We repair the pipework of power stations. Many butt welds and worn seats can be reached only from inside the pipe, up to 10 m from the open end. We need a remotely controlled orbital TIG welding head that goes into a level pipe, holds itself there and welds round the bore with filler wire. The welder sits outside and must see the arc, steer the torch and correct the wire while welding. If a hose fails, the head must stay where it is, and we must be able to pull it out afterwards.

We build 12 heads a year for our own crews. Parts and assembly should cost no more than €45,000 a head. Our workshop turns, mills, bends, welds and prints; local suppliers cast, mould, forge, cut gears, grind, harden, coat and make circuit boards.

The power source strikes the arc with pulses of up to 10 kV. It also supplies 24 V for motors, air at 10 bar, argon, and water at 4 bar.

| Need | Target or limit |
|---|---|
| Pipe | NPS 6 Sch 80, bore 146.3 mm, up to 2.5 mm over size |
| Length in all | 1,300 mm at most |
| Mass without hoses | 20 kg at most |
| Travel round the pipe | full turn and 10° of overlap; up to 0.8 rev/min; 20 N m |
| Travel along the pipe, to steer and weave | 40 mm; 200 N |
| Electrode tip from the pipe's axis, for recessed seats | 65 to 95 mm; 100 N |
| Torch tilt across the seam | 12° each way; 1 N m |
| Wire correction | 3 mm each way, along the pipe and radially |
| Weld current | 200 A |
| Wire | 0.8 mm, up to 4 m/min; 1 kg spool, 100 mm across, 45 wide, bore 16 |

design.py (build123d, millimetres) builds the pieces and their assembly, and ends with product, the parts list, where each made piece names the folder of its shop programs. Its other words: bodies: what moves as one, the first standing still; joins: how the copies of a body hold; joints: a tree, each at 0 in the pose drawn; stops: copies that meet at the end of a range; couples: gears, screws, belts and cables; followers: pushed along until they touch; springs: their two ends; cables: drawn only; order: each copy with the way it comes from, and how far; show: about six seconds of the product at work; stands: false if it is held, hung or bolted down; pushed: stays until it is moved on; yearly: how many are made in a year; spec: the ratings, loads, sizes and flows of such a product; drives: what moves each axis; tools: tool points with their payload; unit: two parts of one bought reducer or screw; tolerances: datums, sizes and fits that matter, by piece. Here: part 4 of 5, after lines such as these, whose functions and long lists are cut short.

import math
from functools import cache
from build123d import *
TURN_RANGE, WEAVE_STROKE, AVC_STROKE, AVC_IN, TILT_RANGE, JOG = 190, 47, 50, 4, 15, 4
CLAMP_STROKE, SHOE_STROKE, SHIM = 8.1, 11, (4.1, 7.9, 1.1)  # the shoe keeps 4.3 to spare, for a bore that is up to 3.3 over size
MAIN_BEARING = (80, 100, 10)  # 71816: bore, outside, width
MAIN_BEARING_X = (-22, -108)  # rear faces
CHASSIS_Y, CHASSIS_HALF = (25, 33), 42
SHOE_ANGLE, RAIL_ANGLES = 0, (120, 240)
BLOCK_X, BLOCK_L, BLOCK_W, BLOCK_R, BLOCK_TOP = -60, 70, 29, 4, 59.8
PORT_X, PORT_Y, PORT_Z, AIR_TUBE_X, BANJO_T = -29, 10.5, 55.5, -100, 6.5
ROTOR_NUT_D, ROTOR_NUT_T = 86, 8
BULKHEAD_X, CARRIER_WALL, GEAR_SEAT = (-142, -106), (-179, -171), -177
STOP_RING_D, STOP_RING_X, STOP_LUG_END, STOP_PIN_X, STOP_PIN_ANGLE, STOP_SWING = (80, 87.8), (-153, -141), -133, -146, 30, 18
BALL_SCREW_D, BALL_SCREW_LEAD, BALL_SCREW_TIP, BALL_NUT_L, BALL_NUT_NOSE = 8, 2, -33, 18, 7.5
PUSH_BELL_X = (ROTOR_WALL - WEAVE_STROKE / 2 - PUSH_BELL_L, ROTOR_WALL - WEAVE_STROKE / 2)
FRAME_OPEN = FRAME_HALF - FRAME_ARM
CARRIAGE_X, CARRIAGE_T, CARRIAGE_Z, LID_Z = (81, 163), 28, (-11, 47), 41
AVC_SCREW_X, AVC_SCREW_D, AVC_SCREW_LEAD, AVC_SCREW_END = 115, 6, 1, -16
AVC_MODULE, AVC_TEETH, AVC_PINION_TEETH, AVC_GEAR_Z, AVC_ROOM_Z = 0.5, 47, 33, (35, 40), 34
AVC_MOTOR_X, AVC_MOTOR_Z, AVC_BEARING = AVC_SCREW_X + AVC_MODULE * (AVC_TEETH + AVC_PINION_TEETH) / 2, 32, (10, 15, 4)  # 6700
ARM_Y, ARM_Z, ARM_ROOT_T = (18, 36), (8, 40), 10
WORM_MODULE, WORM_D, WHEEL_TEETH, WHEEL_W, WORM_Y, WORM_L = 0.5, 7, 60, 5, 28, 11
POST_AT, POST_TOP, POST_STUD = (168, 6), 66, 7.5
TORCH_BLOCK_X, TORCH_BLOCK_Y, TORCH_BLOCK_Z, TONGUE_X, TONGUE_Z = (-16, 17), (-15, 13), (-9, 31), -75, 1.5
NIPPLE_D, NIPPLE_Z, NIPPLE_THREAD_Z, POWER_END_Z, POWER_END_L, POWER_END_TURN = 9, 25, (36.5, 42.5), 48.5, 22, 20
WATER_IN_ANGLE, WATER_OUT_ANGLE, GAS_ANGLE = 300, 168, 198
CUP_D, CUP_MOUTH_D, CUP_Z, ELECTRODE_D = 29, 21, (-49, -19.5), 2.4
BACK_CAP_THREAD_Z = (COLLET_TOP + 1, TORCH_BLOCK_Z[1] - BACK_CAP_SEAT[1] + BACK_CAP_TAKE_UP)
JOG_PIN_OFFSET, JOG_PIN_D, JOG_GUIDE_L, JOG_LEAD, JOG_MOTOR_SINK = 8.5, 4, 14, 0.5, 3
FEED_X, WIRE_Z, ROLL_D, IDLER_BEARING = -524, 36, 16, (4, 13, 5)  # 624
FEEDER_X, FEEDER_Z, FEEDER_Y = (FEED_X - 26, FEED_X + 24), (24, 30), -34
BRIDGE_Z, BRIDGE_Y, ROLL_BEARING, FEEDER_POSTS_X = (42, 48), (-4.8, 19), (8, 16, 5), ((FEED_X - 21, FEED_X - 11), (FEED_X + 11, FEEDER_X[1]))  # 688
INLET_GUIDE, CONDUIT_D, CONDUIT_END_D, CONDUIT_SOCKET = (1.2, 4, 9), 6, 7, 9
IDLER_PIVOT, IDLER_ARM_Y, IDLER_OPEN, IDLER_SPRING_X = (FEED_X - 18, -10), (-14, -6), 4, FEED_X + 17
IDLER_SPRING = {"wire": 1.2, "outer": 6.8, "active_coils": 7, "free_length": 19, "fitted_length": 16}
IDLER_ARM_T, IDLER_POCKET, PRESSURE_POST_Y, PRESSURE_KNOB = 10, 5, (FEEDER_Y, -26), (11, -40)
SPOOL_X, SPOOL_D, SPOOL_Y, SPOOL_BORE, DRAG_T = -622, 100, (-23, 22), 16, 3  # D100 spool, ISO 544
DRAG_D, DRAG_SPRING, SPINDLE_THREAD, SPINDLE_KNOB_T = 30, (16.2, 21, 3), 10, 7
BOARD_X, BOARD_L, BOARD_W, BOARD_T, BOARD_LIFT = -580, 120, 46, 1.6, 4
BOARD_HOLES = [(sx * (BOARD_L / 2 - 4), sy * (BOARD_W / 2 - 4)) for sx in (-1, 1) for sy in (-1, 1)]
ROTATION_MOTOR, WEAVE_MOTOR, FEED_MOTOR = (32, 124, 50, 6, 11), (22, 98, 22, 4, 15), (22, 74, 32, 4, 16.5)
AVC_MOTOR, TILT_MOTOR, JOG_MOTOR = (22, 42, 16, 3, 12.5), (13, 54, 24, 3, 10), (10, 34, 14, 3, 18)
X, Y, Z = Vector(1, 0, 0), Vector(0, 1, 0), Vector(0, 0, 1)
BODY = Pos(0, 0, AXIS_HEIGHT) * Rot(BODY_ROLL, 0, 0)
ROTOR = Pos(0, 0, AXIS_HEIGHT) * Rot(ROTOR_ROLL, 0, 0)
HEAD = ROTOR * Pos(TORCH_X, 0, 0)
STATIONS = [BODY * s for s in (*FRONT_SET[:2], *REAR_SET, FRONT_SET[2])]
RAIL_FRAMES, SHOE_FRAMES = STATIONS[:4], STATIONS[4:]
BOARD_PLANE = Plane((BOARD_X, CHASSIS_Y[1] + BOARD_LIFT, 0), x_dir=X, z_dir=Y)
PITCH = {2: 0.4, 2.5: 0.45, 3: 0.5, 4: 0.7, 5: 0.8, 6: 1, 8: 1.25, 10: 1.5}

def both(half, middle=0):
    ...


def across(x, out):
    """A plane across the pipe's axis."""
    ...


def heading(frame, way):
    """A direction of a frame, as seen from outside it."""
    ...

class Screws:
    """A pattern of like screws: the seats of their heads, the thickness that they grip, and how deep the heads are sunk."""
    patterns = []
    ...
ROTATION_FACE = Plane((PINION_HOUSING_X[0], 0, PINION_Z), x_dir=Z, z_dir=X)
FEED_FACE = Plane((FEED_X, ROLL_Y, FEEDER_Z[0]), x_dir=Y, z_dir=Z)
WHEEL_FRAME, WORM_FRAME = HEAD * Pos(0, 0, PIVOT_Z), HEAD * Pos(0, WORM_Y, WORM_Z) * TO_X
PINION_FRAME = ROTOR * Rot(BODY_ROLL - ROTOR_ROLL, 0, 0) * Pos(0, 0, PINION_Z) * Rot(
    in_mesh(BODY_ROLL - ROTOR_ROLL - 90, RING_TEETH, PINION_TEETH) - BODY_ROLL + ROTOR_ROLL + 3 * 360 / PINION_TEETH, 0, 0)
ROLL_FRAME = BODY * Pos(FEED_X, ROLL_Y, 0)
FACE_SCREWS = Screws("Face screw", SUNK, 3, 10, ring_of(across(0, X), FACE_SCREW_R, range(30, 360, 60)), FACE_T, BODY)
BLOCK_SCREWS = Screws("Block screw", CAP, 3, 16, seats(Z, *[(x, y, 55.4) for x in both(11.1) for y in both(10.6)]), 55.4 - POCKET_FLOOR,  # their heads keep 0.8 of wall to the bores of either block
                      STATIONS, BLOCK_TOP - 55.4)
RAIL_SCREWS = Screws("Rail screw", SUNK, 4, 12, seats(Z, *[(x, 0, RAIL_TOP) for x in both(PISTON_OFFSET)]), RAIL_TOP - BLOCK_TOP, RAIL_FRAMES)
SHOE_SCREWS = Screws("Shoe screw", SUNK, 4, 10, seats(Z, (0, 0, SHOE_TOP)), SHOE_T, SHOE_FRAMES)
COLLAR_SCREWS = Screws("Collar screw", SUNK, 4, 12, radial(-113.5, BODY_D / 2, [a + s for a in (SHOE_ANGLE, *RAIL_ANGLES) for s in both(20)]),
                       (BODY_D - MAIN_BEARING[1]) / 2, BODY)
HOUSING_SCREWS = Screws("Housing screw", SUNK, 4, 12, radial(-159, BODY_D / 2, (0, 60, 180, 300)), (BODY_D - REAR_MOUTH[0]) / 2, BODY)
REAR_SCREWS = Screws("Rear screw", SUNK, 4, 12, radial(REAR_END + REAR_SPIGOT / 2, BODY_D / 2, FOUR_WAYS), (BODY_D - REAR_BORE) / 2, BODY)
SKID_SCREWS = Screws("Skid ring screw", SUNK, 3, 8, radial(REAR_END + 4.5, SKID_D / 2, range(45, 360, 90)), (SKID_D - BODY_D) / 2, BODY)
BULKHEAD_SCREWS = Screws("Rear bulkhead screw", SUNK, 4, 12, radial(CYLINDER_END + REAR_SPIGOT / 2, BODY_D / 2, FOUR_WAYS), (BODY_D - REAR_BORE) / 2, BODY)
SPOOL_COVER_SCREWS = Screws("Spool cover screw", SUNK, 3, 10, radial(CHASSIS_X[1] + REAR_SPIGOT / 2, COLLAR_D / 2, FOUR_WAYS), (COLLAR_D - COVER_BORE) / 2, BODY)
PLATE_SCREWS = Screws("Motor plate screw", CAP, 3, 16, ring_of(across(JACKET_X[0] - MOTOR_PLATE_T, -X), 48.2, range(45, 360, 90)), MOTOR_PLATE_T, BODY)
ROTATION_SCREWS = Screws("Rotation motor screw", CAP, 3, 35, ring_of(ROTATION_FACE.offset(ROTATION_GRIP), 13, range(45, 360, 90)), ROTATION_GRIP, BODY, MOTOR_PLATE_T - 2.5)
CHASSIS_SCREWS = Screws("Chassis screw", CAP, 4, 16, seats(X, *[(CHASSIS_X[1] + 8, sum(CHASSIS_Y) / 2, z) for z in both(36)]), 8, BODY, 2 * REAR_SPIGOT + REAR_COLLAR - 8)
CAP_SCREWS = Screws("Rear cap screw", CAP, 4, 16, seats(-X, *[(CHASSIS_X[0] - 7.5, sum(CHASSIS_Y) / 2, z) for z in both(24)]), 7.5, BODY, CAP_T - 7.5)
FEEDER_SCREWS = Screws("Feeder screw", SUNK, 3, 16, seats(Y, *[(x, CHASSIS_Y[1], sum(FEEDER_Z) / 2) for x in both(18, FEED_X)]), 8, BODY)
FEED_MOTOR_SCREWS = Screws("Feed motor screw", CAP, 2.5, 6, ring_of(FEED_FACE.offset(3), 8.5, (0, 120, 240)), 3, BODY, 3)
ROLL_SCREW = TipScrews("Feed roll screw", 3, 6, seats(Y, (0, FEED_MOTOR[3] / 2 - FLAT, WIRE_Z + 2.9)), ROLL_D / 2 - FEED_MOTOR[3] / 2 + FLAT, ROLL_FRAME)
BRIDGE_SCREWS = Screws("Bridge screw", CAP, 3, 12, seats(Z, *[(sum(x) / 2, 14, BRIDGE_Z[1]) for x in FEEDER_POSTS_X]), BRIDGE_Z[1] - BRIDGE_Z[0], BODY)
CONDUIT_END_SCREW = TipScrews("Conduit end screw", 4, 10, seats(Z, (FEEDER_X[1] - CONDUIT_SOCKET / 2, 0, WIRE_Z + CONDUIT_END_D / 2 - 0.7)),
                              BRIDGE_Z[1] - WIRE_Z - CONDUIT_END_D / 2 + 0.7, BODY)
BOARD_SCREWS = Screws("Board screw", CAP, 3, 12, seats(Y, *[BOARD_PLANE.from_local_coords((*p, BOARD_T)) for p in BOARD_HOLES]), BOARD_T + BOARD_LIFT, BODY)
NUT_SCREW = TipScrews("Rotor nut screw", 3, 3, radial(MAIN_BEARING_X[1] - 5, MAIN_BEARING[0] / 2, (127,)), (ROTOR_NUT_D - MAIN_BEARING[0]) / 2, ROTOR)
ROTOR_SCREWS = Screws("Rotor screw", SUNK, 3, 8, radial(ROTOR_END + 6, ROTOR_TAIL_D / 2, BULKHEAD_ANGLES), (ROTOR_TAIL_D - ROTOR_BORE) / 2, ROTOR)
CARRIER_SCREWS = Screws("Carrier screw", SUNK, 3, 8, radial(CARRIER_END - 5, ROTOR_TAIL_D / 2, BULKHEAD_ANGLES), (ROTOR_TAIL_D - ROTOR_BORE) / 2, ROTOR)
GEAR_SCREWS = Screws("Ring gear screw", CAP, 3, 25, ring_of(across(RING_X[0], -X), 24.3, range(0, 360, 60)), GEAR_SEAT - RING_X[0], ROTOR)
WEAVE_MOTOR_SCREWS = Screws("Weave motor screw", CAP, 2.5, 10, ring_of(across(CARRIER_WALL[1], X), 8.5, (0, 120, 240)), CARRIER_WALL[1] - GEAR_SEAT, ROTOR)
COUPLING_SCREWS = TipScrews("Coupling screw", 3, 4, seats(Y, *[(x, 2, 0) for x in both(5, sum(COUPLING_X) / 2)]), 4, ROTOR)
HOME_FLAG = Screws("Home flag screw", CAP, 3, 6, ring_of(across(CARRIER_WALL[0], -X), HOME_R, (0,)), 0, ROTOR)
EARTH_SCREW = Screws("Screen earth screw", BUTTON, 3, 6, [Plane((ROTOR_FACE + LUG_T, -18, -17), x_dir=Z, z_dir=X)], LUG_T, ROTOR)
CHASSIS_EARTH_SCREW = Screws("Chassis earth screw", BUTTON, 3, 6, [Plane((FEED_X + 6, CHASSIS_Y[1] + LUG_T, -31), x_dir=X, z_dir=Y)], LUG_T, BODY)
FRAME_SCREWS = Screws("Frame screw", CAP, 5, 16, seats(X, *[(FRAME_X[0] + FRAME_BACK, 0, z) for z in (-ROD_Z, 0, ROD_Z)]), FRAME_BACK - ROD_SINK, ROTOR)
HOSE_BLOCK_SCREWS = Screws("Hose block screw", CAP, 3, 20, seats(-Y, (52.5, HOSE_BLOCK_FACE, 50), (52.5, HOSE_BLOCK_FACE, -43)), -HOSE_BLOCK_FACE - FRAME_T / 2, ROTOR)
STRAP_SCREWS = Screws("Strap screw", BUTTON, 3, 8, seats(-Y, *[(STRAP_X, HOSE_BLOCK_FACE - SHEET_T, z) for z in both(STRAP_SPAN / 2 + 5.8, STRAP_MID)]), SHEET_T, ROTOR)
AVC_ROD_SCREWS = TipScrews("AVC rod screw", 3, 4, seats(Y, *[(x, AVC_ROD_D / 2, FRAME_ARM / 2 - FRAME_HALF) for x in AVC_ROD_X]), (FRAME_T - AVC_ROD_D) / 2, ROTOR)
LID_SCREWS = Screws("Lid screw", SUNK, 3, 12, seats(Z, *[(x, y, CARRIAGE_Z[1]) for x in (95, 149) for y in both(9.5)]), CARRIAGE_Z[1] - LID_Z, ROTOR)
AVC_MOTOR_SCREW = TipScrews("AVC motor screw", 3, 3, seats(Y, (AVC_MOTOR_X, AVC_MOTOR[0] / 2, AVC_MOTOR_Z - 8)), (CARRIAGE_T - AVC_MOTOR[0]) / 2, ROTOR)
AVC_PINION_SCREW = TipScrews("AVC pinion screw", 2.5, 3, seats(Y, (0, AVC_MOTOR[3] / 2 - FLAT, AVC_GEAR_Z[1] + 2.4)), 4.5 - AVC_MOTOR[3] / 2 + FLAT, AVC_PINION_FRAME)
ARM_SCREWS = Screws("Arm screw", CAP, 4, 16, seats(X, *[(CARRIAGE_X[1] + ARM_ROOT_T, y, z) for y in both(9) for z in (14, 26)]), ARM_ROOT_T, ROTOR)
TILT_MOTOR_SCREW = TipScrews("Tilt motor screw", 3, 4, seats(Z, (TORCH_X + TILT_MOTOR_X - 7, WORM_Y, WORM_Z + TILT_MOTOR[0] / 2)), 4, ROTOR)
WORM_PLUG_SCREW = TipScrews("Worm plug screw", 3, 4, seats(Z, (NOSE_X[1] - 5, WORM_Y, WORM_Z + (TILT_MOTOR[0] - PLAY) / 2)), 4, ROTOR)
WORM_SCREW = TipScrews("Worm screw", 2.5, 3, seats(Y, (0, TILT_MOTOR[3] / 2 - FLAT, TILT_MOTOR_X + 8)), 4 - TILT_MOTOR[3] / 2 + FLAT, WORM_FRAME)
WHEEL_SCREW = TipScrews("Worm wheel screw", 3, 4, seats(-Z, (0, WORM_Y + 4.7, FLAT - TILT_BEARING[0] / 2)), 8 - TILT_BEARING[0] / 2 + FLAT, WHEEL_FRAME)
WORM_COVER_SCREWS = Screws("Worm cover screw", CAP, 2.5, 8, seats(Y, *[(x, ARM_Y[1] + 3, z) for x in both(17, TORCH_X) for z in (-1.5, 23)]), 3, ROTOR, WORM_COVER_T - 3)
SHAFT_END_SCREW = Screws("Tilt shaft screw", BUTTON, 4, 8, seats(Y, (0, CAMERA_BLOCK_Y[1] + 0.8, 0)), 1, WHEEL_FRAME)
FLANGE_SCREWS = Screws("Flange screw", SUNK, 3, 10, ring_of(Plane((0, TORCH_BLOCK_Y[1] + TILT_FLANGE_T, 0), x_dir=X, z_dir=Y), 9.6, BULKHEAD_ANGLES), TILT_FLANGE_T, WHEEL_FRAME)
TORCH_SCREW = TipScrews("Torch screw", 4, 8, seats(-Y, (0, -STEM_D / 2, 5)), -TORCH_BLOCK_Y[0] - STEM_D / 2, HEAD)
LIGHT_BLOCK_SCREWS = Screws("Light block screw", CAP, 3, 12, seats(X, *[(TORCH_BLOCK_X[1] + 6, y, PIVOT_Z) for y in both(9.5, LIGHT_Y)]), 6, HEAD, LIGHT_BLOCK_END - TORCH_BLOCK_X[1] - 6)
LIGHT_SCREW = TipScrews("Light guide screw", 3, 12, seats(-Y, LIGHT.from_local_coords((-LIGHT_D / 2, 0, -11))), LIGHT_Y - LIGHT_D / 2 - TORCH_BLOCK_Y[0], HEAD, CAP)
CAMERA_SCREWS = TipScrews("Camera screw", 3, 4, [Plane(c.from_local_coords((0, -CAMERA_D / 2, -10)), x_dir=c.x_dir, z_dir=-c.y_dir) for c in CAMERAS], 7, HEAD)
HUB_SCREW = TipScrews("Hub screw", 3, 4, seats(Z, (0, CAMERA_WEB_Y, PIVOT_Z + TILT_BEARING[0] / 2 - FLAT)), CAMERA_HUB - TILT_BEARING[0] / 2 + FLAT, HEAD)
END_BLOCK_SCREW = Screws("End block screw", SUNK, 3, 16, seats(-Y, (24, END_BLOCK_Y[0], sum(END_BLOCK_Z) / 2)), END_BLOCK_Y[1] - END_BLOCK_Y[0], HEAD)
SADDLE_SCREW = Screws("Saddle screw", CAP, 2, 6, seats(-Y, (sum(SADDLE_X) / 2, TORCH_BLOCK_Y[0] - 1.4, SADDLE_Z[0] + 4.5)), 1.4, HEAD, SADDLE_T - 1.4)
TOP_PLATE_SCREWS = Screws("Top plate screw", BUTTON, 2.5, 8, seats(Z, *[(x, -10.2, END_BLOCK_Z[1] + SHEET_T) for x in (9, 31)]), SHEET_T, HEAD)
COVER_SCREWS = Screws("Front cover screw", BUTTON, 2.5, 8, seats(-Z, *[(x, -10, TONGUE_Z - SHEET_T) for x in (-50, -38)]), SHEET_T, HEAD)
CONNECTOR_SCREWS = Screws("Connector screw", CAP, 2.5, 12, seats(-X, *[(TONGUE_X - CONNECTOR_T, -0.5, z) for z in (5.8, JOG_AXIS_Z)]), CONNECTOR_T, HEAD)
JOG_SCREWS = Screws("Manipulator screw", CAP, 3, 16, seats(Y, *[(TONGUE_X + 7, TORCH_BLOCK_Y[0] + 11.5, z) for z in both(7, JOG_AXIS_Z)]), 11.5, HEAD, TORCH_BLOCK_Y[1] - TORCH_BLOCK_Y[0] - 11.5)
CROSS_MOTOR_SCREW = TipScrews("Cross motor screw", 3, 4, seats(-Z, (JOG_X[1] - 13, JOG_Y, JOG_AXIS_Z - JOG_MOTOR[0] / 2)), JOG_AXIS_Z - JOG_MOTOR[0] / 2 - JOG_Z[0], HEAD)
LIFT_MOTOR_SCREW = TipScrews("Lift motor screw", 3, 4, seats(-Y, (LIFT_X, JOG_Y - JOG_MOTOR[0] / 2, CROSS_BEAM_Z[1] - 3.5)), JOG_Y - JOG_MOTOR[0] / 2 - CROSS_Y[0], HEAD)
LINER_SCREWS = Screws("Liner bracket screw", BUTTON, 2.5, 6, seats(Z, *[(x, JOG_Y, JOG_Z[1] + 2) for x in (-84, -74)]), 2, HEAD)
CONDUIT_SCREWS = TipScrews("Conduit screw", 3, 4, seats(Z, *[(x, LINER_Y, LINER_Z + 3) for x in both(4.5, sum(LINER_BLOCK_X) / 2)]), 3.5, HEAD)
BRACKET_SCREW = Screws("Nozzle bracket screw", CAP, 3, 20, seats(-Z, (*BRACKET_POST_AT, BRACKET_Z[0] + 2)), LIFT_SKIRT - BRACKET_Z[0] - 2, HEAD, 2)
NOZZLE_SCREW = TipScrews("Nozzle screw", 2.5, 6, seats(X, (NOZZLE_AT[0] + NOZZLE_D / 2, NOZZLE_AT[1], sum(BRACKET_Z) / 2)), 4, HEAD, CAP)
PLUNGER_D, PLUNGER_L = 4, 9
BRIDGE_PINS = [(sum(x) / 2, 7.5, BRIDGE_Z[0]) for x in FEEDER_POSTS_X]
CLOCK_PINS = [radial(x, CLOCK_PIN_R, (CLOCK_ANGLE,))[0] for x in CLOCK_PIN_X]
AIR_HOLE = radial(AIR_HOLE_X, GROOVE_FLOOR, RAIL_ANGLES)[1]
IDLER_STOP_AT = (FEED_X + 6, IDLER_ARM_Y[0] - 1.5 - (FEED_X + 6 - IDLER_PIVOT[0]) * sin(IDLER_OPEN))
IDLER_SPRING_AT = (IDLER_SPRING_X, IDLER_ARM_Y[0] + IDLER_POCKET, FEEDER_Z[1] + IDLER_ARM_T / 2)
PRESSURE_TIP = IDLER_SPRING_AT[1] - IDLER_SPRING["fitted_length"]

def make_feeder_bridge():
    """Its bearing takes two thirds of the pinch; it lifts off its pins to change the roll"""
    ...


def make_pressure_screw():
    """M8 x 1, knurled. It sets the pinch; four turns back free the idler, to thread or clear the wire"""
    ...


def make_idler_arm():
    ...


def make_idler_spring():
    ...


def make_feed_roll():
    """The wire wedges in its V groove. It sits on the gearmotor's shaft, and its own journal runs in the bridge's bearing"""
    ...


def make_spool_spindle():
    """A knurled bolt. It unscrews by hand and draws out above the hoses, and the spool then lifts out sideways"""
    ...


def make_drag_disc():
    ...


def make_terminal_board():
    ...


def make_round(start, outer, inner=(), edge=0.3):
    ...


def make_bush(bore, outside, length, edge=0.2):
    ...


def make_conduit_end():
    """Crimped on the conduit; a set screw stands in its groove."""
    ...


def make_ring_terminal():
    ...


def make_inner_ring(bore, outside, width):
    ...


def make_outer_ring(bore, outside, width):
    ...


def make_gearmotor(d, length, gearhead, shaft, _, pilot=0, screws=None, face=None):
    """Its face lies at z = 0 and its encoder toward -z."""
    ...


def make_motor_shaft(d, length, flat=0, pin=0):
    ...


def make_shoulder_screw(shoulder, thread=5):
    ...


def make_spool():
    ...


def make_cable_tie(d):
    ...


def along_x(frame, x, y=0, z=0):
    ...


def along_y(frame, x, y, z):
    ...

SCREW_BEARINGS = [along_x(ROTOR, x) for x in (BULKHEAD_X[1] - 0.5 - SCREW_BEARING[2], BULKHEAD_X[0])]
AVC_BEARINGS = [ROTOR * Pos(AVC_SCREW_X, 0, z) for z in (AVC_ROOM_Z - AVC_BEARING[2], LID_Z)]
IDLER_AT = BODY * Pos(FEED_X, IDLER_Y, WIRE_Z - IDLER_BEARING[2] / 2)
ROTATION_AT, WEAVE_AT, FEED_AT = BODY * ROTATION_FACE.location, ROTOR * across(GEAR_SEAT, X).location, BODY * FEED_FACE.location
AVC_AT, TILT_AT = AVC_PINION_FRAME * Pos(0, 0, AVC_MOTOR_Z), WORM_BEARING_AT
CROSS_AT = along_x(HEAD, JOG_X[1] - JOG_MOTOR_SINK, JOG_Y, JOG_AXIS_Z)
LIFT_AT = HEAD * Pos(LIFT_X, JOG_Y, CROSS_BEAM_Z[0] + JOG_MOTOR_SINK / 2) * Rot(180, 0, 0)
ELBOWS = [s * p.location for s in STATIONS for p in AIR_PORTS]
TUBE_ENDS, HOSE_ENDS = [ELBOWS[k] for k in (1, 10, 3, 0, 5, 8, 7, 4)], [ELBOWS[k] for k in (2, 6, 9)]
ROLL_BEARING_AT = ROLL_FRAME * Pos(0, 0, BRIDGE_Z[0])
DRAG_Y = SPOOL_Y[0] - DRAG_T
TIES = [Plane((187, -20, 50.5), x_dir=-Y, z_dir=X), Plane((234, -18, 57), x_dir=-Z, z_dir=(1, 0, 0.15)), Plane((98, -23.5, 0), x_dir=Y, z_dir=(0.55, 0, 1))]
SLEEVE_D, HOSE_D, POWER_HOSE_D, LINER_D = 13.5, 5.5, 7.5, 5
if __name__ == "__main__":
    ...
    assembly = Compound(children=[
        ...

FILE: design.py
        FEED_AT * make_gearmotor(*FEED_MOTOR, 10, FEED_MOTOR_SCREWS, FEED_FACE),  # Feed motor-1
        ROLL_FRAME * Pos(0, 0, FEEDER_Z[0]) * make_motor_shaft(*FEED_MOTOR[3:], flat=10),  # Feed motor shaft-1
        ROLL_FRAME * make_feed_roll(),  # Feed roll-1
        BODY * make_feeder_bridge(),  # Feeder bridge-1
        ROLL_BEARING_AT * make_inner_ring(*ROLL_BEARING),  # Roll bearing inner ring-1
        ROLL_BEARING_AT * make_outer_ring(*ROLL_BEARING),  # Roll bearing outer ring-1
        *[BODY * Pos(p) * make_round(-6, [(3, 4)]) for p in BRIDGE_PINS],  # Bridge pin
        along_x(BODY, FEEDER_POSTS_X[0][1] - INLET_GUIDE[2], 0, WIRE_Z) * make_round(0, [INLET_GUIDE[1:]], [(3, INLET_GUIDE[0], 2), INLET_GUIDE[::2]], 0.2),  # Wire inlet guide-1
        along_x(BODY, FEEDER_X[1], 0, WIRE_Z) * make_conduit_end(),  # Conduit end-1
        BODY * make_idler_arm(),  # Idler arm-1
        IDLER_AT * make_inner_ring(*IDLER_BEARING),  # Idler inner ring-1
        IDLER_AT * make_outer_ring(*IDLER_BEARING),  # Idler outer ring-1
        IDLER_AT * make_shoulder_screw(IDLER_BEARING[2], 3),  # Idler screw-1
        BODY * Pos(*IDLER_PIVOT, FEEDER_Z[1]) * make_shoulder_screw(IDLER_ARM_T, 6),  # Idler pivot-1
        BODY * Pos(*IDLER_STOP_AT, FEEDER_Z[0]) * make_round(0, [(3, 10)]),  # Idler stop pin-1
        along_y(BODY, *IDLER_SPRING_AT) * Pos(0, 0, -IDLER_SPRING["fitted_length"]) * make_idler_spring(),  # Idler spring-1
        BODY * Pos(IDLER_SPRING_X, 0, IDLER_SPRING_AT[2]) * make_pressure_screw(),  # Pressure screw-1
        BODY * Pos(SPOOL_X, 0, 0) * make_spool_spindle(),  # Spool spindle-1
        along_y(BODY, SPOOL_X, 0, 0) * make_spool(),  # Wire spool-1
        BODY * Pos(SPOOL_X, 0, 0) * make_drag_disc(),  # Drag disc-1
        along_y(BODY, SPOOL_X, DRAG_Y - DRAG_SPRING[2], 0) * make_bush(*DRAG_SPRING, 0),  # Drag spring-1
        BODY * BOARD_PLANE.location * make_terminal_board(),  # Terminal board-1
        *[BODY * BOARD_PLANE.location * Pos(*p, -BOARD_LIFT) * make_bush(3.2, 6, BOARD_LIFT) for p in BOARD_HOLES],  # Board spacer
        *[s.places[0] * make_ring_terminal() for s in (EARTH_SCREW, CHASSIS_EARTH_SCREW)],  # Ring terminal
        *[ROTOR * p.location * make_cable_tie(SLEEVE_D) for p in TIES],  # Cable tie
        *FACE_SCREWS.copies(),  # Face screw
        *BLOCK_SCREWS.copies(),  # Block screw
        *RAIL_SCREWS.copies(),  # Rail screw
        *SHOE_SCREWS.copies(),  # Shoe screw
        *COLLAR_SCREWS.copies(),  # Collar screw
        *HOUSING_SCREWS.copies(),  # Housing screw
        *REAR_SCREWS.copies(),  # Rear screw
        *SKID_SCREWS.copies(),  # Skid ring screw
        *BULKHEAD_SCREWS.copies(),  # Rear bulkhead screw
        *SPOOL_COVER_SCREWS.copies(),  # Spool cover screw
        *PLATE_SCREWS.copies(),  # Motor plate screw
        *ROTATION_SCREWS.copies(),  # Rotation motor screw
        *CHASSIS_SCREWS.copies(),  # Chassis screw
        *CAP_SCREWS.copies(),  # Rear cap screw
        *FEEDER_SCREWS.copies(),  # Feeder screw
        *FEED_MOTOR_SCREWS.copies(),  # Feed motor screw
        *ROLL_SCREW.copies(),  # Feed roll screw
        *BRIDGE_SCREWS.copies(),  # Bridge screw
        *CONDUIT_END_SCREW.copies(),  # Conduit end screw
        *BOARD_SCREWS.copies(),  # Board screw
        *NUT_SCREW.copies(),  # Rotor nut screw
        *ROTOR_SCREWS.copies(),  # Rotor screw
        *CARRIER_SCREWS.copies(),  # Carrier screw
        *GEAR_SCREWS.copies(),  # Ring gear screw
        *WEAVE_MOTOR_SCREWS.copies(),  # Weave motor screw
        *COUPLING_SCREWS.copies(),  # Coupling screw
        *HOME_FLAG.copies(),  # Home flag screw
        *EARTH_SCREW.copies(),  # Screen earth screw
        *CHASSIS_EARTH_SCREW.copies(),  # Chassis earth screw
        *FRAME_SCREWS.copies(),  # Frame screw
        *HOSE_BLOCK_SCREWS.copies(),  # Hose block screw
        *STRAP_SCREWS.copies(),  # Strap screw
        *AVC_ROD_SCREWS.copies(),  # AVC rod screw
        *LID_SCREWS.copies(),  # Lid screw
        *AVC_MOTOR_SCREW.copies(),  # AVC motor screw
        *AVC_PINION_SCREW.copies(),  # AVC pinion screw
        *ARM_SCREWS.copies(),  # Arm screw
        *TILT_MOTOR_SCREW.copies(),  # Tilt motor screw
        *WORM_PLUG_SCREW.copies(),  # Worm plug screw
        *WORM_SCREW.copies(),  # Worm screw
        *WHEEL_SCREW.copies(),  # Worm wheel screw
        *WORM_COVER_SCREWS.copies(),  # Worm cover screw
        *SHAFT_END_SCREW.copies(),  # Tilt shaft screw
        *FLANGE_SCREWS.copies(),  # Flange screw
        *TORCH_SCREW.copies(),  # Torch screw
        *LIGHT_BLOCK_SCREWS.copies(),  # Light block screw
        *LIGHT_SCREW.copies(),  # Light guide screw
        *CAMERA_SCREWS.copies(),  # Camera screw
        *HUB_SCREW.copies(),  # Hub screw
        *END_BLOCK_SCREW.copies(),  # End block screw
        *SADDLE_SCREW.copies(),  # Saddle screw
        *TOP_PLATE_SCREWS.copies(),  # Top plate screw
        *COVER_SCREWS.copies(),  # Front cover screw
        *CONNECTOR_SCREWS.copies(),  # Connector screw
        *JOG_SCREWS.copies(),  # Manipulator screw
        *CROSS_MOTOR_SCREW.copies(),  # Cross motor screw
        *LIFT_MOTOR_SCREW.copies(),  # Lift motor screw
        *LINER_SCREWS.copies(),  # Liner bracket screw
        *CONDUIT_SCREWS.copies(),  # Conduit screw
        *BRACKET_SCREW.copies(),  # Nozzle bracket screw
        *NOZZLE_SCREW.copies(),  # Nozzle screw
    ])


# ---------------------------------------------------------------- product
def point(frame, *p):
    return list((frame * Pos(*p)).position)


def way(frame, v):
    return list(heading(frame, v))


def some(name, *numbers):
    return [f"{name}-{n}" for n in numbers]


def every(name, count):
    return some(name, *range(1, count + 1))


def one(*names):
    return [f"{name}-1" for name in names]


def named(*patterns):
    return [name for screws in patterns for name in screws.names]


def thread(male, d, pitch, start, end):
    return {"male": male, "d": d, "pitch": pitch, "from": list(start), "to": list(end)}


def made(name, material, finish, **more):
    return {name: {"folder": name.lower().replace(" ", "_"), "material": material, "finish": finish, **more}}


def bought(names, what, finish="steel", **more):
    return {name: {"bought": what, "finish": finish, **more} for name in names.split(", ")}


def bearing(name, what, **more):
    return bought(f"{name} inner ring, {name} outer ring", what, **more)


def gearmotor(name, shaft, what, grams, screws=None, face=None, spindle=()):
    taps = [thread(False, screws.d, PITCH[screws.d], (p.X, p.Y, 0), (p.X, p.Y, screws.grip - screws.length - 1))
            for p in (face.to_local_coords(s.origin) for s in screws.where)] if screws else []
    return bought(name, what, "stainless steel", grams=grams, threads=taps) | bought(shaft, what, threads=list(spindle))


STAINLESS, ALUMINIUM, BRONZE, PHENOLIC, ACETAL = "stainless steel 303", "aluminium 6061-T6", "phosphor bronze", "phenolic laminate", "acetal (POM)"
SHEET, GEAR_STEEL, SHAFT_STEEL = "aluminium 5052-H32", "alloy steel 42CrMo4", "hardened shaft steel"
BLACK, GREY, BRIGHT = "black anodised", "grey anodised", "polished stainless steel"
ROTOR_THREAD = (MAIN_BEARING[0], 1, (MAIN_BEARING_X[1], 0, 0), (MAIN_BEARING_X[1] - ROTOR_NUT_T - 1, 0, 0))
PIECES = (

    made("Front housing", STAINLESS, BRIGHT) | made("Face ring", STAINLESS, BRIGHT) | made("Water jacket", STAINLESS, "blackened steel")
    | made("Rear housing", ALUMINIUM, BLACK) | made("Rear cylinder housing", ALUMINIUM, BLACK) | made("Rear bulkhead", ALUMINIUM, BLACK) | made("Spool cover", ALUMINIUM, BLACK)
    | made("Rear cap", ALUMINIUM, BLACK) | made("Motor plate", STAINLESS, "stainless steel")
    | made("Chassis plate", ALUMINIUM, "aluminium", threads=[thread(False, SPINDLE_THREAD, PITCH[SPINDLE_THREAD], (SPOOL_X, SPOOL_Y[1], 0), (SPOOL_X, CHASSIS_Y[1], 0))])
    | made("Pinion housing", STAINLESS, "stainless steel") | made("Centring foot", STAINLESS, "stainless steel") | made("Shoe piston", BRONZE, "bronze")
    | made("Twin cylinder block", ALUMINIUM, BLACK) | made("Single cylinder block", ALUMINIUM, BLACK) | made("Gasket", "rubber FKM", "black rubber")
    | made("Piston", BRONZE, "bronze") | made("Centring rail", STAINLESS, "stainless steel") | made("Clamp shoe", STAINLESS, BRIGHT)
    | made("Rotor", STAINLESS, "stainless steel", threads=[thread(True, *ROTOR_THREAD)])
    | made("Rotor nut", STAINLESS, "stainless steel", threads=[thread(False, *ROTOR_THREAD)])
    | made("Rotor bulkhead", STAINLESS, "stainless steel") | made("Gear carrier", STAINLESS, "stainless steel")
    | made("Ring gear", GEAR_STEEL, "blackened steel") | made("Rotation pinion", "case-hardening steel 16MnCr5", "blackened steel")
    | made("Guide rod", SHAFT_STEEL, "steel") | made("Push tube", STAINLESS, "stainless steel") | made("Frame", STAINLESS, "stainless steel")
    | made("Hose block", PHENOLIC, "#7a452a plastic") | made("Hose strap", SHEET, BLACK) | made("AVC rod", SHAFT_STEEL, "steel")
    | made("Stop collar", ACETAL, "black plastic")
    | made("AVC screw", STAINLESS, "stainless steel", threads=[thread(True, AVC_SCREW_D, AVC_SCREW_LEAD, (0, 0, FRAME_OPEN - 3.5), (0, 0, AVC_SCREW_END))])
    | made("AVC nut", BRONZE, "bronze", threads=[thread(False, AVC_SCREW_D, AVC_SCREW_LEAD, (0, 0, AVC_ROOM_Z - AVC_BEARING[2]), (0, 0, LID_Z + AVC_BEARING[2]))])
    | made("AVC pinion", GEAR_STEEL, "blackened steel") | made("Carriage", ALUMINIUM, GREY) | made("Carriage lid", ALUMINIUM, GREY)
    | made("Arm", ALUMINIUM, BLACK, threads=[thread(False, 4, 0.7, (*POST_AT, ARM_Z[1]), (*POST_AT, ARM_Z[1] - POST_STUD - 1.2))]) | made("Worm cover", ALUMINIUM, BLACK)
    | made("Hose post", STAINLESS, "blackened steel", threads=[thread(True, 4, 0.7, (0, 0, ARM_Z[1] - 1.5), (0, 0, ARM_Z[1] - POST_STUD))])
    | made("Worm", GEAR_STEEL, "steel") | made("Worm plug", STAINLESS, "stainless steel") | made("Worm wheel", BRONZE, "bronze") | made("Tilt shaft", STAINLESS, "stainless steel")
    | made("Torch block", PHENOLIC, "#1c1716 plastic") | made("Torch body", "copper", "copper") | made("Torch jacket", "copper", "nickel")
    | made("Water tube", "copper", "copper") | made("Gas tube", "copper", "copper") | made("Light block", STAINLESS, BRIGHT)
    | made("Hose saddle", ALUMINIUM, "aluminium")
    | made("End block", PHENOLIC, "#b89435 plastic") | made("Top plate", SHEET, "polished aluminium") | made("Front cover", SHEET, GREY)
    | made("Manipulator housing", ALUMINIUM, BLACK) | made("Liner bracket", STAINLESS, BRIGHT) | made("Cross slide", ALUMINIUM, BLACK)
    | made("Lift slide", ALUMINIUM, BLACK) | made("Nozzle bracket", STAINLESS, "stainless steel") | made("Wire nozzle", "copper", "copper")
    | made("Feeder block", PHENOLIC, "#7a452a plastic", threads=[thread(False, 8, 1, *[(IDLER_SPRING_X, y, IDLER_SPRING_AT[2]) for y in PRESSURE_POST_Y])])
    | made("Idler arm", BRONZE, "bronze") | made("Idler spring", "spring steel", "steel")
    | made("Feed roll", "tool steel O1", "steel") | made("Drag disc", ACETAL, "white plastic")
    | made("Spool spindle", ALUMINIUM, "aluminium", threads=[thread(True, SPINDLE_THREAD, PITCH[SPINDLE_THREAD], (0, SPOOL_Y[1] + 2.5, 0), (0, CHASSIS_Y[1], 0))])
    | made("Terminal board", "FR4", "green") | made("Feeder bridge", ALUMINIUM, "aluminium")
    | made("Pressure screw", "brass C360", "brass", threads=[thread(True, 8, 1, (0, PRESSURE_POST_Y[0] - 0.5, 0), (0, PRESSURE_TIP, 0))])
    | made("Floating piston", BRONZE, "bronze") | made("Air tube", "stainless steel 304", BRIGHT) | made("Skid ring", ACETAL, "black plastic")
    | made("Stop ring", ALUMINIUM, GREY) | made("Guide tube", "stainless steel 304", "stainless steel") | made("Guide cuff", ALUMINIUM, GREY)
    | made("Power tube", "copper", "copper") | made("Power nipple", "copper", "copper", threads=[thread(True, 8, 1, *[(0, 0, z) for z in NIPPLE_THREAD_Z])])
    | made("Camera block", ALUMINIUM, BLACK)
    | gearmotor("Rotation motor", "Rotation motor shaft", "DC servo gear motor 24 V 20 W, 32 mm planetary 800:1, with tachometer and encoder", 480, ROTATION_SCREWS, ROTATION_FACE)
    | gearmotor("Weave motor", "Weave motor shaft", "DC servo gear motor 24 V 20 W, 22 mm planetary 5:1, with tachometer and encoder", 190, WEAVE_MOTOR_SCREWS, across(CARRIER_WALL[1], X))
    | gearmotor("Feed motor", "Feed motor shaft", "DC servo gear motor 24 V 10 W, 22 mm planetary 84:1 on ball bearings, with encoder", 140, FEED_MOTOR_SCREWS, FEED_FACE)
    | gearmotor("AVC motor", "AVC motor shaft", "DC servo gear motor 24 V 4.5 W, 22 mm planetary 7:1, with built-in encoder", 80)
    | gearmotor("Tilt motor", "Tilt motor shaft", "DC gear motor 24 V 1.5 W, 13 mm planetary 131:1, with encoder and slip clutch, set for 2 N m at the worm wheel", 36)
    | gearmotor("Jog motor", "Jog spindle", "DC gear motor 12 V 0.75 W, 10 mm planetary 64:1, with M3 spindle, encoder and slip clutch", 16,
                spindle=[thread(True, JOG_MOTOR[3], JOG_LEAD, (0, 0, 1), (0, 0, JOG_MOTOR[4]))])
    | bearing("Main bearing", "angular contact ball bearing 71816, 80 x 100 x 10", grams=75) | bearing("Screw bearing", "BEARING 686")
    | bearing("AVC bearing", "ball bearing 6700, 10 x 15 x 4") | bearing("Tilt bearing", "BEARING 688") | bearing("Worm bearing", "BEARING 686")
    | bearing("Worm tip bearing", "BEARING 624") | bearing("Idler", "BEARING 624") | bearing("Roll bearing", "BEARING 688")
    | bought("Ball screw", "ball screw 8 x 2 with nut, ends machined", threads=[thread(True, 6, 0.75, (0, 0, BULKHEAD_X[0]), (0, 0, BULKHEAD_X[0] - 6.5))])
    | bought("Ball nut", "ball screw 8 x 2 with nut, ends machined", threads=[thread(True, 15, 1, (0, 0, PUSH_BELL_X[0]), (0, 0, PUSH_BELL_X[0] + BALL_NUT_NOSE - 0.5))])
    | bought("Coupling", "beam coupling 12 x 16, bores 4", "aluminium", grams=4, threads=[thread(False, 3, 0.5, s.origin, s.origin - Y * 4) for s in COUPLING_SCREWS.where])
    | bought("Screw spacer", "shim ring 6 x 8 x 1") | bought("Screw lock nut", "ISO4035 M6x0.75")
    | bought("Rod bush", "sintered bronze bush 10 x 12 x 14", "bronze", material="sintered bronze")
    | bought("AVC bush", "sintered bronze bush 5 x 7 x 10", "bronze", material="sintered bronze")
    | bought("Lip seal", "lip seal 92 x 100 x 4, FKM", "black rubber", material="rubber FKM")
    | bought("Jacket O-ring", "ORING 102x1.5", "black rubber", material="rubber EPDM")
    | bought("Piston seal", "pneumatic cup seal 16 x 20 x 2, low friction", "black rubber", material="rubber FKM")
    | bought("Shoe piston seal", "pneumatic cup seal 19 x 23 x 2, low friction", "black rubber", material="rubber FKM") | bought("Rail shim", "shim ring 4 x 8 x 1.1, DIN 988")
    | bought("Return spring", "nesting conical compression spring 17.6 x 10.4, wire 1.0, free length 20, 10 N at 11.8, 20 N at 3.7", material="spring steel", grams=1.6)
    | bought("Shoe spring", "nesting conical compression spring 17.6 x 11.3, wire 1.0, free length 21, 8 N at 14.7, 22 N at 3.7", material="spring steel", grams=1.9)
    | bought("Bias spring", "extension spring 6 x 0.7 with crossed eyes, free length 32, 0.6 N/mm, 13 N as fitted", material="stainless spring steel 301", grams=1.5, flexible=True)
    | bought("Spring anchor", "spring anchor 4 x 13 with groove, M3", threads=[thread(True, 3, 0.5, (0, 0, 0), (0, 0, -5))])
    | bought("Guide plunger", "ball spring plunger M4 x 9, 12 N", "stainless steel", threads=[thread(True, PLUNGER_D, PITCH[PLUNGER_D], (0, 0, 1.1), (0, 0, PLUNGER_L))])
    | bought("Water nipple", "barbed nipple M4 with seal, for 3 mm bore", "brass", material="brass C360", threads=[thread(True, 4, 0.7, (0, 0, 0), (0, 0, -5))])
    | bought("Tube banjo", "banjo M3 with brazing socket for 3/16 inch tube", "stainless steel", material="stainless steel 304")
    | bought("Hose banjo", "banjo M3 with barb for 4 mm hose", "stainless steel", material="stainless steel 304")
    | bought("Banjo screw", "hollow banjo screw M3 x 10 with seals", "stainless steel", threads=[thread(True, 3, 0.5, (0, 0, -BANJO_T), (0, 0, -10))])
    | bought("Air check valve", "pilot-operated check valve M10 x 1 for 4 mm hose, 10 bar", "nickel", grams=35, threads=[thread(True, 10, 1, (0, 0, 0), (0, 0, -9))])
    | bought("Eye bolt", "eye bolt M10, DIN 580", "stainless steel", threads=[thread(True, 10, 1.5, (0, 0, 0), (0, 0, -17))])
    | bought("Camera water nipple", "barbed nipple M3 with seal, for 2 mm bore", "brass", material="brass C360", threads=[thread(True, 3, 0.5, (0, 0, 0), (0, 0, -3.5))])
    | bought("Air plug, Camera water plug", "blanking plug M3 with seal", "nickel", threads=[thread(True, 3, 0.5, (0, 0, 0), (0, 0, -3))])
    | bought("Hose gland", "multiple hose gland M32 x 1.5", "nickel", grams=90, threads=[thread(True, 32, 1.5, (0, 0, 0), (0, 0, -10))])
    | bought("Cable gland", "EMC cable gland M16 x 1.5", "nickel", grams=25, threads=[thread(True, 16, 1.5, (0, 0, 0), (0, 0, -10))])
    | bought("Home switch", "inductive home switch M5 x 0.5, 24 V", threads=[thread(True, 5, 0.5, (0, 0, 10), (0, 0, -24))])
    | bought("Rotor pin", "hardened dowel pin 4 x 8, ISO 8734") | bought("Stop dog, Stop ring pin", "hardened dowel pin 4 x 12, ISO 8734")
    | bought("Tilt stop pin", "hardened dowel pin 3 x 8, ISO 8734") | bought("Tilt shaft spacer", "spacer ring 8 x 10 x 2")
    | bought("Shoe pin", "ISO2338 4x18") | bought("Pinion pin", "hardened dowel pin 2 x 12, ISO 8734") | bought("AVC screw pin", "ISO2338 2x14")
    | bought("Pinion needle bearing", "drawn cup needle bearing HK 1010, 10 x 14 x 10", grams=4) | bought("Ring terminal", "ring terminal M3", "nickel", material="copper")
    | bought("Hose ferrule", "crimp ferrule for 5.5 mm hose", "nickel", material="brass C260") | bought("Liner ferrule", "crimp ferrule for 5 mm tube", "nickel", material="brass C260")
    | bought("Idler stop pin, Bridge pin", "grooved pin 3 x 10, ISO 8740") | bought("Wire inlet guide", "hardened drill bush 1.2 x 4 x 9, DIN 179")
    | bought("Conduit end", "crimped end for 6 mm wire conduit, with groove", "brass", material="brass C360")
    | bought("Power cable end", "swaged elbow end of a 250 A water-cooled power cable, union nut M8 x 1, silicone boot", "black rubber", grams=16,
             threads=[thread(False, 8, 1, (0, 0, NIPPLE_THREAD_Z[0] + 0.5), (0, 0, NIPPLE_THREAD_Z[1]))])
    | bought("Arc voltage pickup", "potted arc voltage filter 8 x 25 for 10 kV starters: 1 mH choke, 10 k resistor, 10 nF", "black plastic", grams=3)
    | bought("Home switch nut", "thin nut M5 x 0.5", threads=[thread(False, 5, 0.5, (0, 0, 0), (0, 0, 2.5))])
    | bought("Tilt shaft washer", "ISO7089 M4") | bought("Drag spring", "crest-to-crest wave spring 21 x 16.2, free length 6, 12 N at 3", material="stainless spring steel 301", grams=1)
    | bought("Guide screw", "shoulder screw 4 x 22, M3", threads=[thread(True, 3, 0.5, (0, 0, 0), (0, 0, -5))])
    | bought("Idler pivot", "shoulder screw 4 x 10, M3", threads=[thread(True, 3, 0.5, (0, 0, 0), (0, 0, -6))])
    | bought("Idler screw", "shoulder screw 4 x 5, M3", threads=[thread(True, 3, 0.5, (0, 0, 0), (0, 0, -3))])
    | bought("Collet body", "TIG gas lens collet body, 2.4 mm", "copper", material="copper",
             threads=[thread(True, 8, 1, (0, 0, TORCH_BLOCK_Z[0]), (0, 0, -1)), thread(True, 20, 1, (0, 0, CUP_Z[1]), (0, 0, -26))])
    | bought("Collet", "TIG spring collet, slit, 2.4 mm", "copper", material="copper", flexible=True) | bought("Electrode", "tungsten electrode 2.4 mm", "steel")
    | bought("Back cap", "TIG back cap, short, with O-ring", "black plastic", grams=8, threads=[thread(True, 8, 1, *[(0, 0, z) for z in BACK_CAP_THREAD_Z])])
    | bought("Cup insulator", "TIG cup insulator, PTFE", "white plastic", material="PTFE")
    | bought("Gas cup", "alumina gas lens cup, size 11", "#d8687a paint", material="alumina", grams=28, threads=[thread(False, 20, 1, (0, 0, CUP_Z[1]), (0, 0, -26))])
    | bought("Camera", "arc viewing camera head 7 x 22 with filter, 5 V", "stainless steel", grams=4)
    | bought("Light guide tip", "end of a two-legged fibre light guide, 7 x 22, with quartz window", "stainless steel", grams=4)
    | bought("Arm plug", "push-pull elbow plug, 10 poles, for 5 mm cable", "nickel", grams=14)
    | bought("Cable boot", "cable boot for 4 mm cable", "black rubber", material="rubber FKM") | bought("Arm socket", "push-pull socket M9 x 0.5, 10 poles", "nickel", grams=5, threads=[thread(True, 9, 0.5, (0, 0, 0), (0, 0, 9))])
    | bought("Lead grommet", "grommet for a 4 mm hole", "black rubber", material="rubber FKM") | bought("Sense terminal", "knurled press-in solder terminal 3.2 x 9", "brass", material="brass C360")
    | bought("Air line grommet", "grommet for a 10 mm hole", "black rubber", material="rubber FKM")
    | bought("Camera connector", "flat camera connector, 8 poles", "black plastic", grams=6)
    | bought("Wire spool", "spool D100 with 1 kg of 0.8 mm welding wire", "copper", grams=1080)
    | bought("Board spacer", "spacer 3.2 x 6 x 4", "white plastic", material="PA6") | bought("Cable tie", "cable tie 2.5 mm", "white plastic", material="PA6")
    | {s.name: {"bought": f"{s.kind} M{s.d}x{s.length}", "finish": "stainless steel"} for s in Screws.patterns})

RAIL_BODIES = ("near rail", "far rail", "near foot", "far foot", "rear shoe", "clamp shoe")
RAIL_PISTONS, STROKES = ((1, 2), (3, 4), (5, 6), (7, 8), (9,), (10,)), [CLAMP_STROKE] * 4 + [SHOE_STROKE] * 2
PISTON = dict(enumerate([name for pair in zip(every("Piston", 4), every("Floating piston", 4)) for name in pair] + every("Shoe piston", 2), 1))
SEAL = dict(enumerate(every("Piston seal", 8) + every("Shoe piston seal", 2), 1))
SPRING = dict(enumerate(every("Return spring", 8) + every("Shoe spring", 2), 1))
BLOCKS = every("Twin cylinder block", 4) + every("Single cylinder block", 2)
SHOES = every("Centring rail", 2) + every("Centring foot", 2) + every("Clamp shoe", 2)
FIXINGS = [some("Rail screw", *n) + some("Rail shim", *n) for n in RAIL_PISTONS[:4]] + [some("Shoe screw", k) + some("Shoe pin", k) for k in (1, 2)]
BODIES = {
    "body": one("Front housing"),
    **{name: [shoe, *map(PISTON.get, n), *map(SEAL.get, n), *fixings] for name, shoe, n, fixings in zip(RAIL_BODIES, SHOES, RAIL_PISTONS, FIXINGS)},
    "rotor": one("Rotor", "Rotor nut", "Rotor bulkhead", "Gear carrier", "Ring gear", "Weave motor", "Ring terminal", "Guide tube", "Guide cuff", "Rotor pin", "Stop dog")
    + every("Main bearing inner ring", 2) + every("Rod bush", 4) + every("Screw bearing outer ring", 2) + named(NUT_SCREW, ROTOR_SCREWS, CARRIER_SCREWS, GEAR_SCREWS, WEAVE_MOTOR_SCREWS, HOME_FLAG, EARTH_SCREW),
    "rotation pinion": one("Rotation pinion", "Pinion pin", "Rotation motor shaft"),
    "stop ring": one("Stop ring"),
    "ball screw": one("Ball screw", "Coupling", "Weave motor shaft", "Screw spacer", "Screw lock nut") + every("Screw bearing inner ring", 2) + named(COUPLING_SCREWS),
    "slide": one("Frame", "Push tube", "Ball nut", "Hose block", "Hose strap", "AVC screw", "AVC screw pin") + some("Cable tie", 3) + every("Guide rod", 2)
    + every("AVC rod", 2) + every("Stop collar", 2) + every("Sense terminal", 2) + named(FRAME_SCREWS, HOSE_BLOCK_SCREWS, STRAP_SCREWS, AVC_ROD_SCREWS),
    "carriage": one("Carriage", "Carriage lid", "AVC motor", "Arm", "Worm cover", "Worm plug", "Hose post", "Arm socket", "Tilt motor", "Worm bearing outer ring", "Worm tip bearing outer ring")
    + one("Arm plug", "Spring anchor") + every("AVC bush", 4) + every("AVC bearing outer ring", 2) + every("Tilt bearing outer ring", 2)
    + named(LID_SCREWS, AVC_MOTOR_SCREW, ARM_SCREWS, TILT_MOTOR_SCREW, WORM_PLUG_SCREW, WORM_COVER_SCREWS),
    "AVC nut": one("AVC nut") + every("AVC bearing inner ring", 2),
    "AVC pinion": one("AVC pinion", "AVC motor shaft") + named(AVC_PINION_SCREW),
    "worm": one("Worm", "Tilt motor shaft", "Worm bearing inner ring", "Worm tip bearing inner ring") + named(WORM_SCREW),
    "head": one("Torch block", "Tilt shaft", "Worm wheel", "Tilt shaft washer", "Torch body", "Torch jacket", "Gas tube", "Collet body", "Collet", "Back cap", "Electrode",
                "Cup insulator", "Gas cup", "Camera block", "Hose saddle", "End block", "Top plate", "Front cover", "Manipulator housing", "Cable boot", "Lead grommet",
                "Camera connector", "Liner bracket", "Jog motor", "Water tube", "Power tube", "Power nipple", "Power cable end", "Arc voltage pickup",
                "Light block", "Light guide tip", "Camera water plug", "Tilt stop pin", "Tilt shaft spacer")
    + every("Cable tie", 2) + some("Spring anchor", 2) + every("Camera water nipple", 2) + every("Hose ferrule", 2) + every("Camera", 2) + every("Guide screw", 2) + every("Tilt bearing inner ring", 2)
    + named(WHEEL_SCREW, SHAFT_END_SCREW, FLANGE_SCREWS, TORCH_SCREW, LIGHT_BLOCK_SCREWS, LIGHT_SCREW, CAMERA_SCREWS, HUB_SCREW, SADDLE_SCREW, END_BLOCK_SCREW,
            TOP_PLATE_SCREWS, COVER_SCREWS, CONNECTOR_SCREWS, JOG_SCREWS, CROSS_MOTOR_SCREW, LINER_SCREWS, CONDUIT_SCREWS),
    "cross spindle": some("Jog spindle", 1),
    "cross slide": one("Cross slide") + some("Jog motor", 2) + some("Guide screw", 3, 4) + some("Guide plunger", 1, 2) + named(LIFT_MOTOR_SCREW),
    "lift spindle": some("Jog spindle", 2),
    "lift slide": one("Lift slide", "Nozzle bracket", "Wire nozzle", "Liner ferrule") + some("Guide plunger", 3, 4) + named(BRACKET_SCREW, NOZZLE_SCREW),
    "feed roll": one("Feed roll", "Feed motor shaft", "Roll bearing inner ring") + named(ROLL_SCREW),
    "idler arm": one("Idler arm", "Idler inner ring", "Idler screw"),
    "idler": one("Idler outer ring"),
    "spool": one("Wire spool")}


def joint(name, kind, on, moves, frame, axis, span=None, **more):
    return {"name": name, "type": kind, "on": on, "moves": moves, "at": point(frame, 0, 0, 0), "axis": way(frame, axis), **({"range": list(span)} if span else {}), **more}


JOINTS = [
    *[joint(name, "slide", "body", name, s * Pos(0, 0, BLOCK_TOP), Z, (0, stroke)) for name, s, stroke in zip(RAIL_BODIES, STATIONS, STROKES)],
    joint("rotation", "hinge", "body", "rotor", ROTOR * Pos(BLOCK_X, 0, 0), X, both(TURN_RANGE)),  # a turn and its overlap, as the hoses twist
    joint("rotation motor", "hinge", "body", "rotation pinion", ROTATION_AT, Z),
    joint("stop ring", "hinge", "body", "stop ring", ROTOR * Pos(STOP_PIN_X, 0, 0), X, both(STOP_SWING)),
    joint("weave", "slide", "rotor", "slide", ROTOR, X, both(WEAVE_STROKE / 2)),
    joint("weave motor", "hinge", "rotor", "ball screw", SCREW_BEARINGS[0], Z),
    joint("AVC", "slide", "slide", "carriage", ROTOR * Pos(AVC_SCREW_X, 0, 0), -Z, (-AVC_IN, AVC_STROKE - AVC_IN)),
    joint("AVC nut", "hinge", "carriage", "AVC nut", AVC_BEARINGS[1], Z),
    joint("AVC motor", "hinge", "carriage", "AVC pinion", AVC_AT, Z),
    joint("tilt", "hinge", "carriage", "head", WHEEL_FRAME * Pos(0, WORM_Y, 0), Y, both(TILT_RANGE)),
    joint("tilt motor", "hinge", "carriage", "worm", WORM_FRAME, Z),
    joint("wire in-out", "slide", "head", "cross slide", CROSS_AT, Z, both(JOG)),
    joint("cross motor", "hinge", "head", "cross spindle", CROSS_AT, Z),
    joint("wire up-down", "slide", "cross slide", "lift slide", LIFT_AT, Z, both(JOG)),
    joint("lift motor", "hinge", "cross slide", "lift spindle", LIFT_AT, Z),
    joint("wire feed", "hinge", "body", "feed roll", FEED_AT, Z),
    joint("idler arm", "hinge", "body", "idler arm", BODY * Pos(*IDLER_PIVOT, WIRE_Z), -Z, (0, IDLER_OPEN)),
    joint("idler", "hinge", "idler arm", "idler", IDLER_AT, Z),
    joint("spool", "hinge", "body", "spool", BODY * Pos(SPOOL_X, 0, 0), Y, holds_by=one("Drag disc", "Wire spool"))]


def put(names, frame, v, travel, **more):
    return {"put": names, "from": way(frame, v), "travel": travel, **more}


def screwed(*patterns, only=slice(None)):
    """Steps that drive screws in, each along its own axis."""
    return [put([name], place, Z, s.length + s.sunk + 8) for s in patterns for name, place in list(zip(s.names, s.places))[only]]


def rings(name, n=1):
    return [f"{name} inner ring-{n}", f"{name} outer ring-{n}"]


def group(name, first, *steps):
    return {"group": name, "steps": [{"put": first}, *steps]}


def cylinder_steps(k):
    frame, pistons = STATIONS[k], RAIL_PISTONS[k]
    return [*[group(f"piston {n}", [PISTON[n]], {"put": [SEAL[n]], "in_place": "opened"}, put([SPRING[n]], frame, Z, 20)) for n in pistons],
            group(f"cylinders {k + 1}", [BLOCKS[k]], *[put([f"@piston {n}"], frame, -Z, 22) for n in pistons]),
            put(some("Gasket", k + 1), frame, Z, 25), put([f"@cylinders {k + 1}"], frame, Z, 25), *screwed(BLOCK_SCREWS, only=slice(4 * k, 4 * k + 4))]


def air_steps():
    """Each tube is brazed to its two banjos in a jig, and laid onto the body between its blocks."""
    tubes = [step for k, frame in enumerate(RAIL_FRAMES, 1) for step in (
        group(f"air tube {k}", some("Air tube", k), *[put(some("Tube banjo", n), TUBE_ENDS[n - 1], -Z, 8) for n in (2 * k - 1, 2 * k)]),
        put([f"@air tube {k}"], frame * Rot(-RAIL_ANGLES[0] / 2, 0, 0), Z, 45))]
    return [*tubes, *[put(some("Hose banjo", n), p, Z, 15) for n, p in enumerate(HOSE_ENDS, 1)],
            *[put(some("Banjo screw", n), p, Z, 14) for n, p in enumerate(TUBE_ENDS + HOSE_ENDS, 1)], put(one("Air plug"), ELBOWS[-1], Z, 10)]


ORDER = [
    {"put": one("Front housing")}, *cylinder_steps(0), *cylinder_steps(1), *cylinder_steps(5),
    group("rotor", one("Rotor"), put(some("Rod bush", 1, 2), ROTOR, X, 20), put(one("Ring terminal"), ROTOR, X, 10), *screwed(EARTH_SCREW), put(rings("Main bearing", 1), ROTOR, -X, 125)),
    put(["@rotor"], ROTOR, X, 135), put(rings("Main bearing", 2), ROTOR, -X, 40), put(one("Rotor nut"), ROTOR, -X, 30), *screwed(NUT_SCREW),
    put(one("Lip seal"), BODY, X, 15), put(one("Face ring"), BODY, X, 15), *screwed(FACE_SCREWS),
    group("weave screw", one("Rotor bulkhead"), put(one("Rotor pin", "Stop dog"), ROTOR * CLOCK_PINS[0].location, Z, 10), put(some("Rod bush", 3, 4), ROTOR, X, 20), put(rings("Screw bearing", 1), ROTOR, X, 10),
          put(rings("Screw bearing", 2), ROTOR, -X, 10), put(one("Ball screw", "Ball nut"), ROTOR, X, 60), put(one("Screw spacer"), ROTOR, -X, 20),
          put(one("Screw lock nut"), ROTOR, -X, 20), put(one("Push tube"), ROTOR, X, 30), put(one("Coupling"), ROTOR, -X, 12)),
    put(["@weave screw"], ROTOR, -X, 185), *screwed(ROTOR_SCREWS),
    group("gear carrier", one("Gear carrier"), put(one("Weave motor", "Weave motor shaft"), ROTOR, -X, 25), *screwed(WEAVE_MOTOR_SCREWS, HOME_FLAG),
          put(one("Ring gear"), ROTOR, -X, 105), *screwed(GEAR_SCREWS), put(one("Guide tube"), ROTOR, -X, 105)),
    put(["@gear carrier"], ROTOR, -X, 45), *screwed(CARRIER_SCREWS, COUPLING_SCREWS),
    group("jacket", one("Water jacket"), {"put": every("Jacket O-ring", 2), "in_place": "opened"}, put(every("Water nipple", 2), BODY, -X, 10),
          put(one("Stop ring"), BODY, X, 50), put(one("Stop ring pin"), BODY * Rot(STOP_PIN_ANGLE, 0, 0), Z, 20)),
    put(["@jacket"], BODY, -X, 260), *screwed(COLLAR_SCREWS),
    group("rotation motor", one("Pinion housing"), put(one("Pinion needle bearing"), BODY, -X, 35), put(some("Pinion needle bearing", 2), BODY, -X, 25),
          put(one("Rotation pinion"), BODY, X, 35), put(one("Rotation motor", "Rotation motor shaft"), BODY, -X, 15), put(one("Pinion pin"), PINION_FRAME, Z, 25)),
    group("rotation drive", one("Motor plate"), put(["@rotation motor"], BODY, -X, 35), *screwed(ROTATION_SCREWS), put(one("Home switch"), BODY, -X, 45),
          put(one("Home switch nut"), BODY, -X, 15)),
    put(["@rotation drive"], BODY, -X, 190), *screwed(PLATE_SCREWS), put(one("Guide cuff"), BODY, -X, 10),
    put(one("Rear housing"), BODY, -X, 230), *screwed(HOUSING_SCREWS),
    put(one("Air line grommet"), BODY * AIR_HOLE.location, Z, 10), put(one("Rear cylinder housing"), BODY, -X, 20), *screwed(REAR_SCREWS),
    put(one("Skid ring"), BODY, -X, 125), *screwed(SKID_SCREWS), *cylinder_steps(2), *cylinder_steps(3), *cylinder_steps(4), *air_steps(),
    *[put(some("Rail shim", *n), frame, Z, 10) for n, frame in zip(RAIL_PISTONS, RAIL_FRAMES)],
    *[put([shoe], frame, Z, 15) for shoe, frame in zip(SHOES, RAIL_FRAMES)], *screwed(RAIL_SCREWS),
    *[step for k, frame in enumerate(SHOE_FRAMES, 1)
      for step in (group(f"shoe {k}", some("Clamp shoe", k), put(some("Shoe pin", k), frame, -Z, 10)), put([f"@shoe {k}"], frame, Z, 20))], *screwed(SHOE_SCREWS),

    group("idler arm", one("Idler arm"), put(rings("Idler"), BODY, Z, 10), put(one("Idler screw"), BODY, Z, 15), put(one("Idler spring"), BODY, -Y, 10)),
    group("feeder bridge", one("Feeder bridge"), put(rings("Roll bearing"), BODY, -Z, 10)),
    group("feeder", one("Feeder block"), put(one("Idler stop pin") + every("Bridge pin", 2), BODY, Z, 20), put(one("Wire inlet guide"), BODY, -X, 15),
          put(one("Feed motor", "Feed motor shaft"), BODY, -Z, 25), *screwed(FEED_MOTOR_SCREWS), put(["@idler arm"], BODY, Z, 15), put(one("Idler pivot"), BODY, Z, 20),
          put(one("Feed roll"), BODY, Z, 15), *screwed(ROLL_SCREW), put(one("Pressure screw"), BODY, -Y, 18), put(["@feeder bridge"], BODY, Z, 10), *screwed(BRIDGE_SCREWS),
          put(one("Conduit end"), BODY, X, 20), *screwed(CONDUIT_END_SCREW)),
    group("chassis", one("Chassis plate"), put(["@feeder"], BODY, -Y, 10), *screwed(FEEDER_SCREWS),
          put(every("Board spacer", 4), BODY, Y, 10), put(one("Terminal board"), BODY, Y, 10), put(some("Ring terminal", 2), BODY, Y, 10), *screwed(BOARD_SCREWS, CHASSIS_EARTH_SCREW),
          put(one("Rear bulkhead"), BODY, X, 10), *screwed(CHASSIS_SCREWS), put(one("Rear cap"), BODY, -X, 10), *screwed(CAP_SCREWS),
          put(one("Hose gland", "Cable gland", "Air check valve", "Eye bolt"), BODY, -X, 20)),
    put(["@chassis"], BODY, -X, 20), *screwed(BULKHEAD_SCREWS),
    group("spool spindle", one("Spool spindle"), put(one("Drag spring"), BODY, Y, 70), put(one("Drag disc"), BODY, Y, 70)),
    put(one("Wire spool"), BODY, Z, 110), put(["@spool spindle"], BODY, -Y, 65),
    put(one("Spool cover"), BODY, -X, 275), *screwed(SPOOL_COVER_SCREWS),
    put(every("Guide rod", 2), ROTOR, X, 150), put(one("Frame"), ROTOR, X, 10), *screwed(FRAME_SCREWS),
    group("AVC nut", one("AVC nut"), put(rings("AVC bearing", 1), ROTOR, -Z, 10), put(rings("AVC bearing", 2), ROTOR, Z, 10)),
    group("carriage", one("Carriage"), put(some("AVC bush", 1, 2), ROTOR, -Z, 15), put(some("AVC bush", 3, 4), ROTOR, Z, 15),
          put(one("AVC motor", "AVC motor shaft"), ROTOR, -Z, 60), *screwed(AVC_MOTOR_SCREW), put(one("AVC pinion"), ROTOR, Z, 15), *screwed(AVC_PINION_SCREW),
          put(["@AVC nut"], ROTOR, Z, 20), put(one("Carriage lid"), ROTOR, Z, 10), *screwed(LID_SCREWS)),
    put(["@carriage"], ROTOR, X, 85), put(every("Stop collar", 2), ROTOR, -Y, 15), put(every("AVC rod", 2), ROTOR, Z, 135), *screwed(AVC_ROD_SCREWS),
    put(one("AVC screw"), ROTOR, Z, 85), put(one("AVC screw pin"), ROTOR, Y, 20),
    group("hose block", one("Hose block"), put(every("Sense terminal", 2), ROTOR, -X, 20)),
    put(["@hose block"], ROTOR, -Y, 10), *screwed(HOSE_BLOCK_SCREWS), put(one("Hose strap"), ROTOR, -Y, 15), *screwed(STRAP_SCREWS),
    group("worm", one("Worm"), put(rings("Worm bearing"), ROTOR, -X, 10), put(rings("Worm tip bearing"), ROTOR, X, 10),
          put(one("Tilt motor", "Tilt motor shaft"), ROTOR, -X, 15), *screwed(WORM_SCREW)),
    group("arm", one("Arm"), put(["@worm"], ROTOR, -X, 47), put(one("Worm plug"), ROTOR, X, 12),
          *screwed(TILT_MOTOR_SCREW, WORM_PLUG_SCREW), put(rings("Tilt bearing", 1), ROTOR, Y, 20), put(one("Hose post"), ROTOR, Z, 10)),
    put(["@arm"], ROTOR, X, 10), *screwed(ARM_SCREWS), put(one("Arm socket"), ROTOR, -Y, 15), put(one("Arm plug"), ROTOR, -Y, 15),
    group("torch", one("Torch body"), put(one("Torch jacket"), HEAD, Z, 55),
          *[put([name], HEAD * Rot(0, 0, a), X, 15) for name, a in zip(one("Water tube", "Power tube", "Gas tube"), (WATER_IN_ANGLE, WATER_OUT_ANGLE, GAS_ANGLE))],
          put(every("Hose ferrule", 2) + one("Power nipple"), HEAD, Z, 10)),
    group("manipulator", one("Manipulator housing"), put(one("Jog motor", "Jog spindle"), HEAD, -X, 80), *screwed(CROSS_MOTOR_SCREW), put(one("Cable boot"), HEAD, -X, 20),
          put(one("Lead grommet"), HEAD, Y, 10),
          put(one("Liner bracket"), HEAD, Z, 10), *screwed(LINER_SCREWS, CONDUIT_SCREWS), put(one("Cross slide"), HEAD, X, 15), put(some("Guide screw", 1, 2), HEAD, X, 65),
          put(some("Jog motor", 2) + some("Jog spindle", 2), HEAD, Z, 30), *screwed(LIFT_MOTOR_SCREW), put(one("Lift slide"), HEAD, -Z, 20), put(some("Guide screw", 3, 4), HEAD, -Z, 35),
          put(every("Guide plunger", 4), HEAD, -Y, 12), put(one("Nozzle bracket"), HEAD, -Z, 10), *screwed(BRACKET_SCREW)),
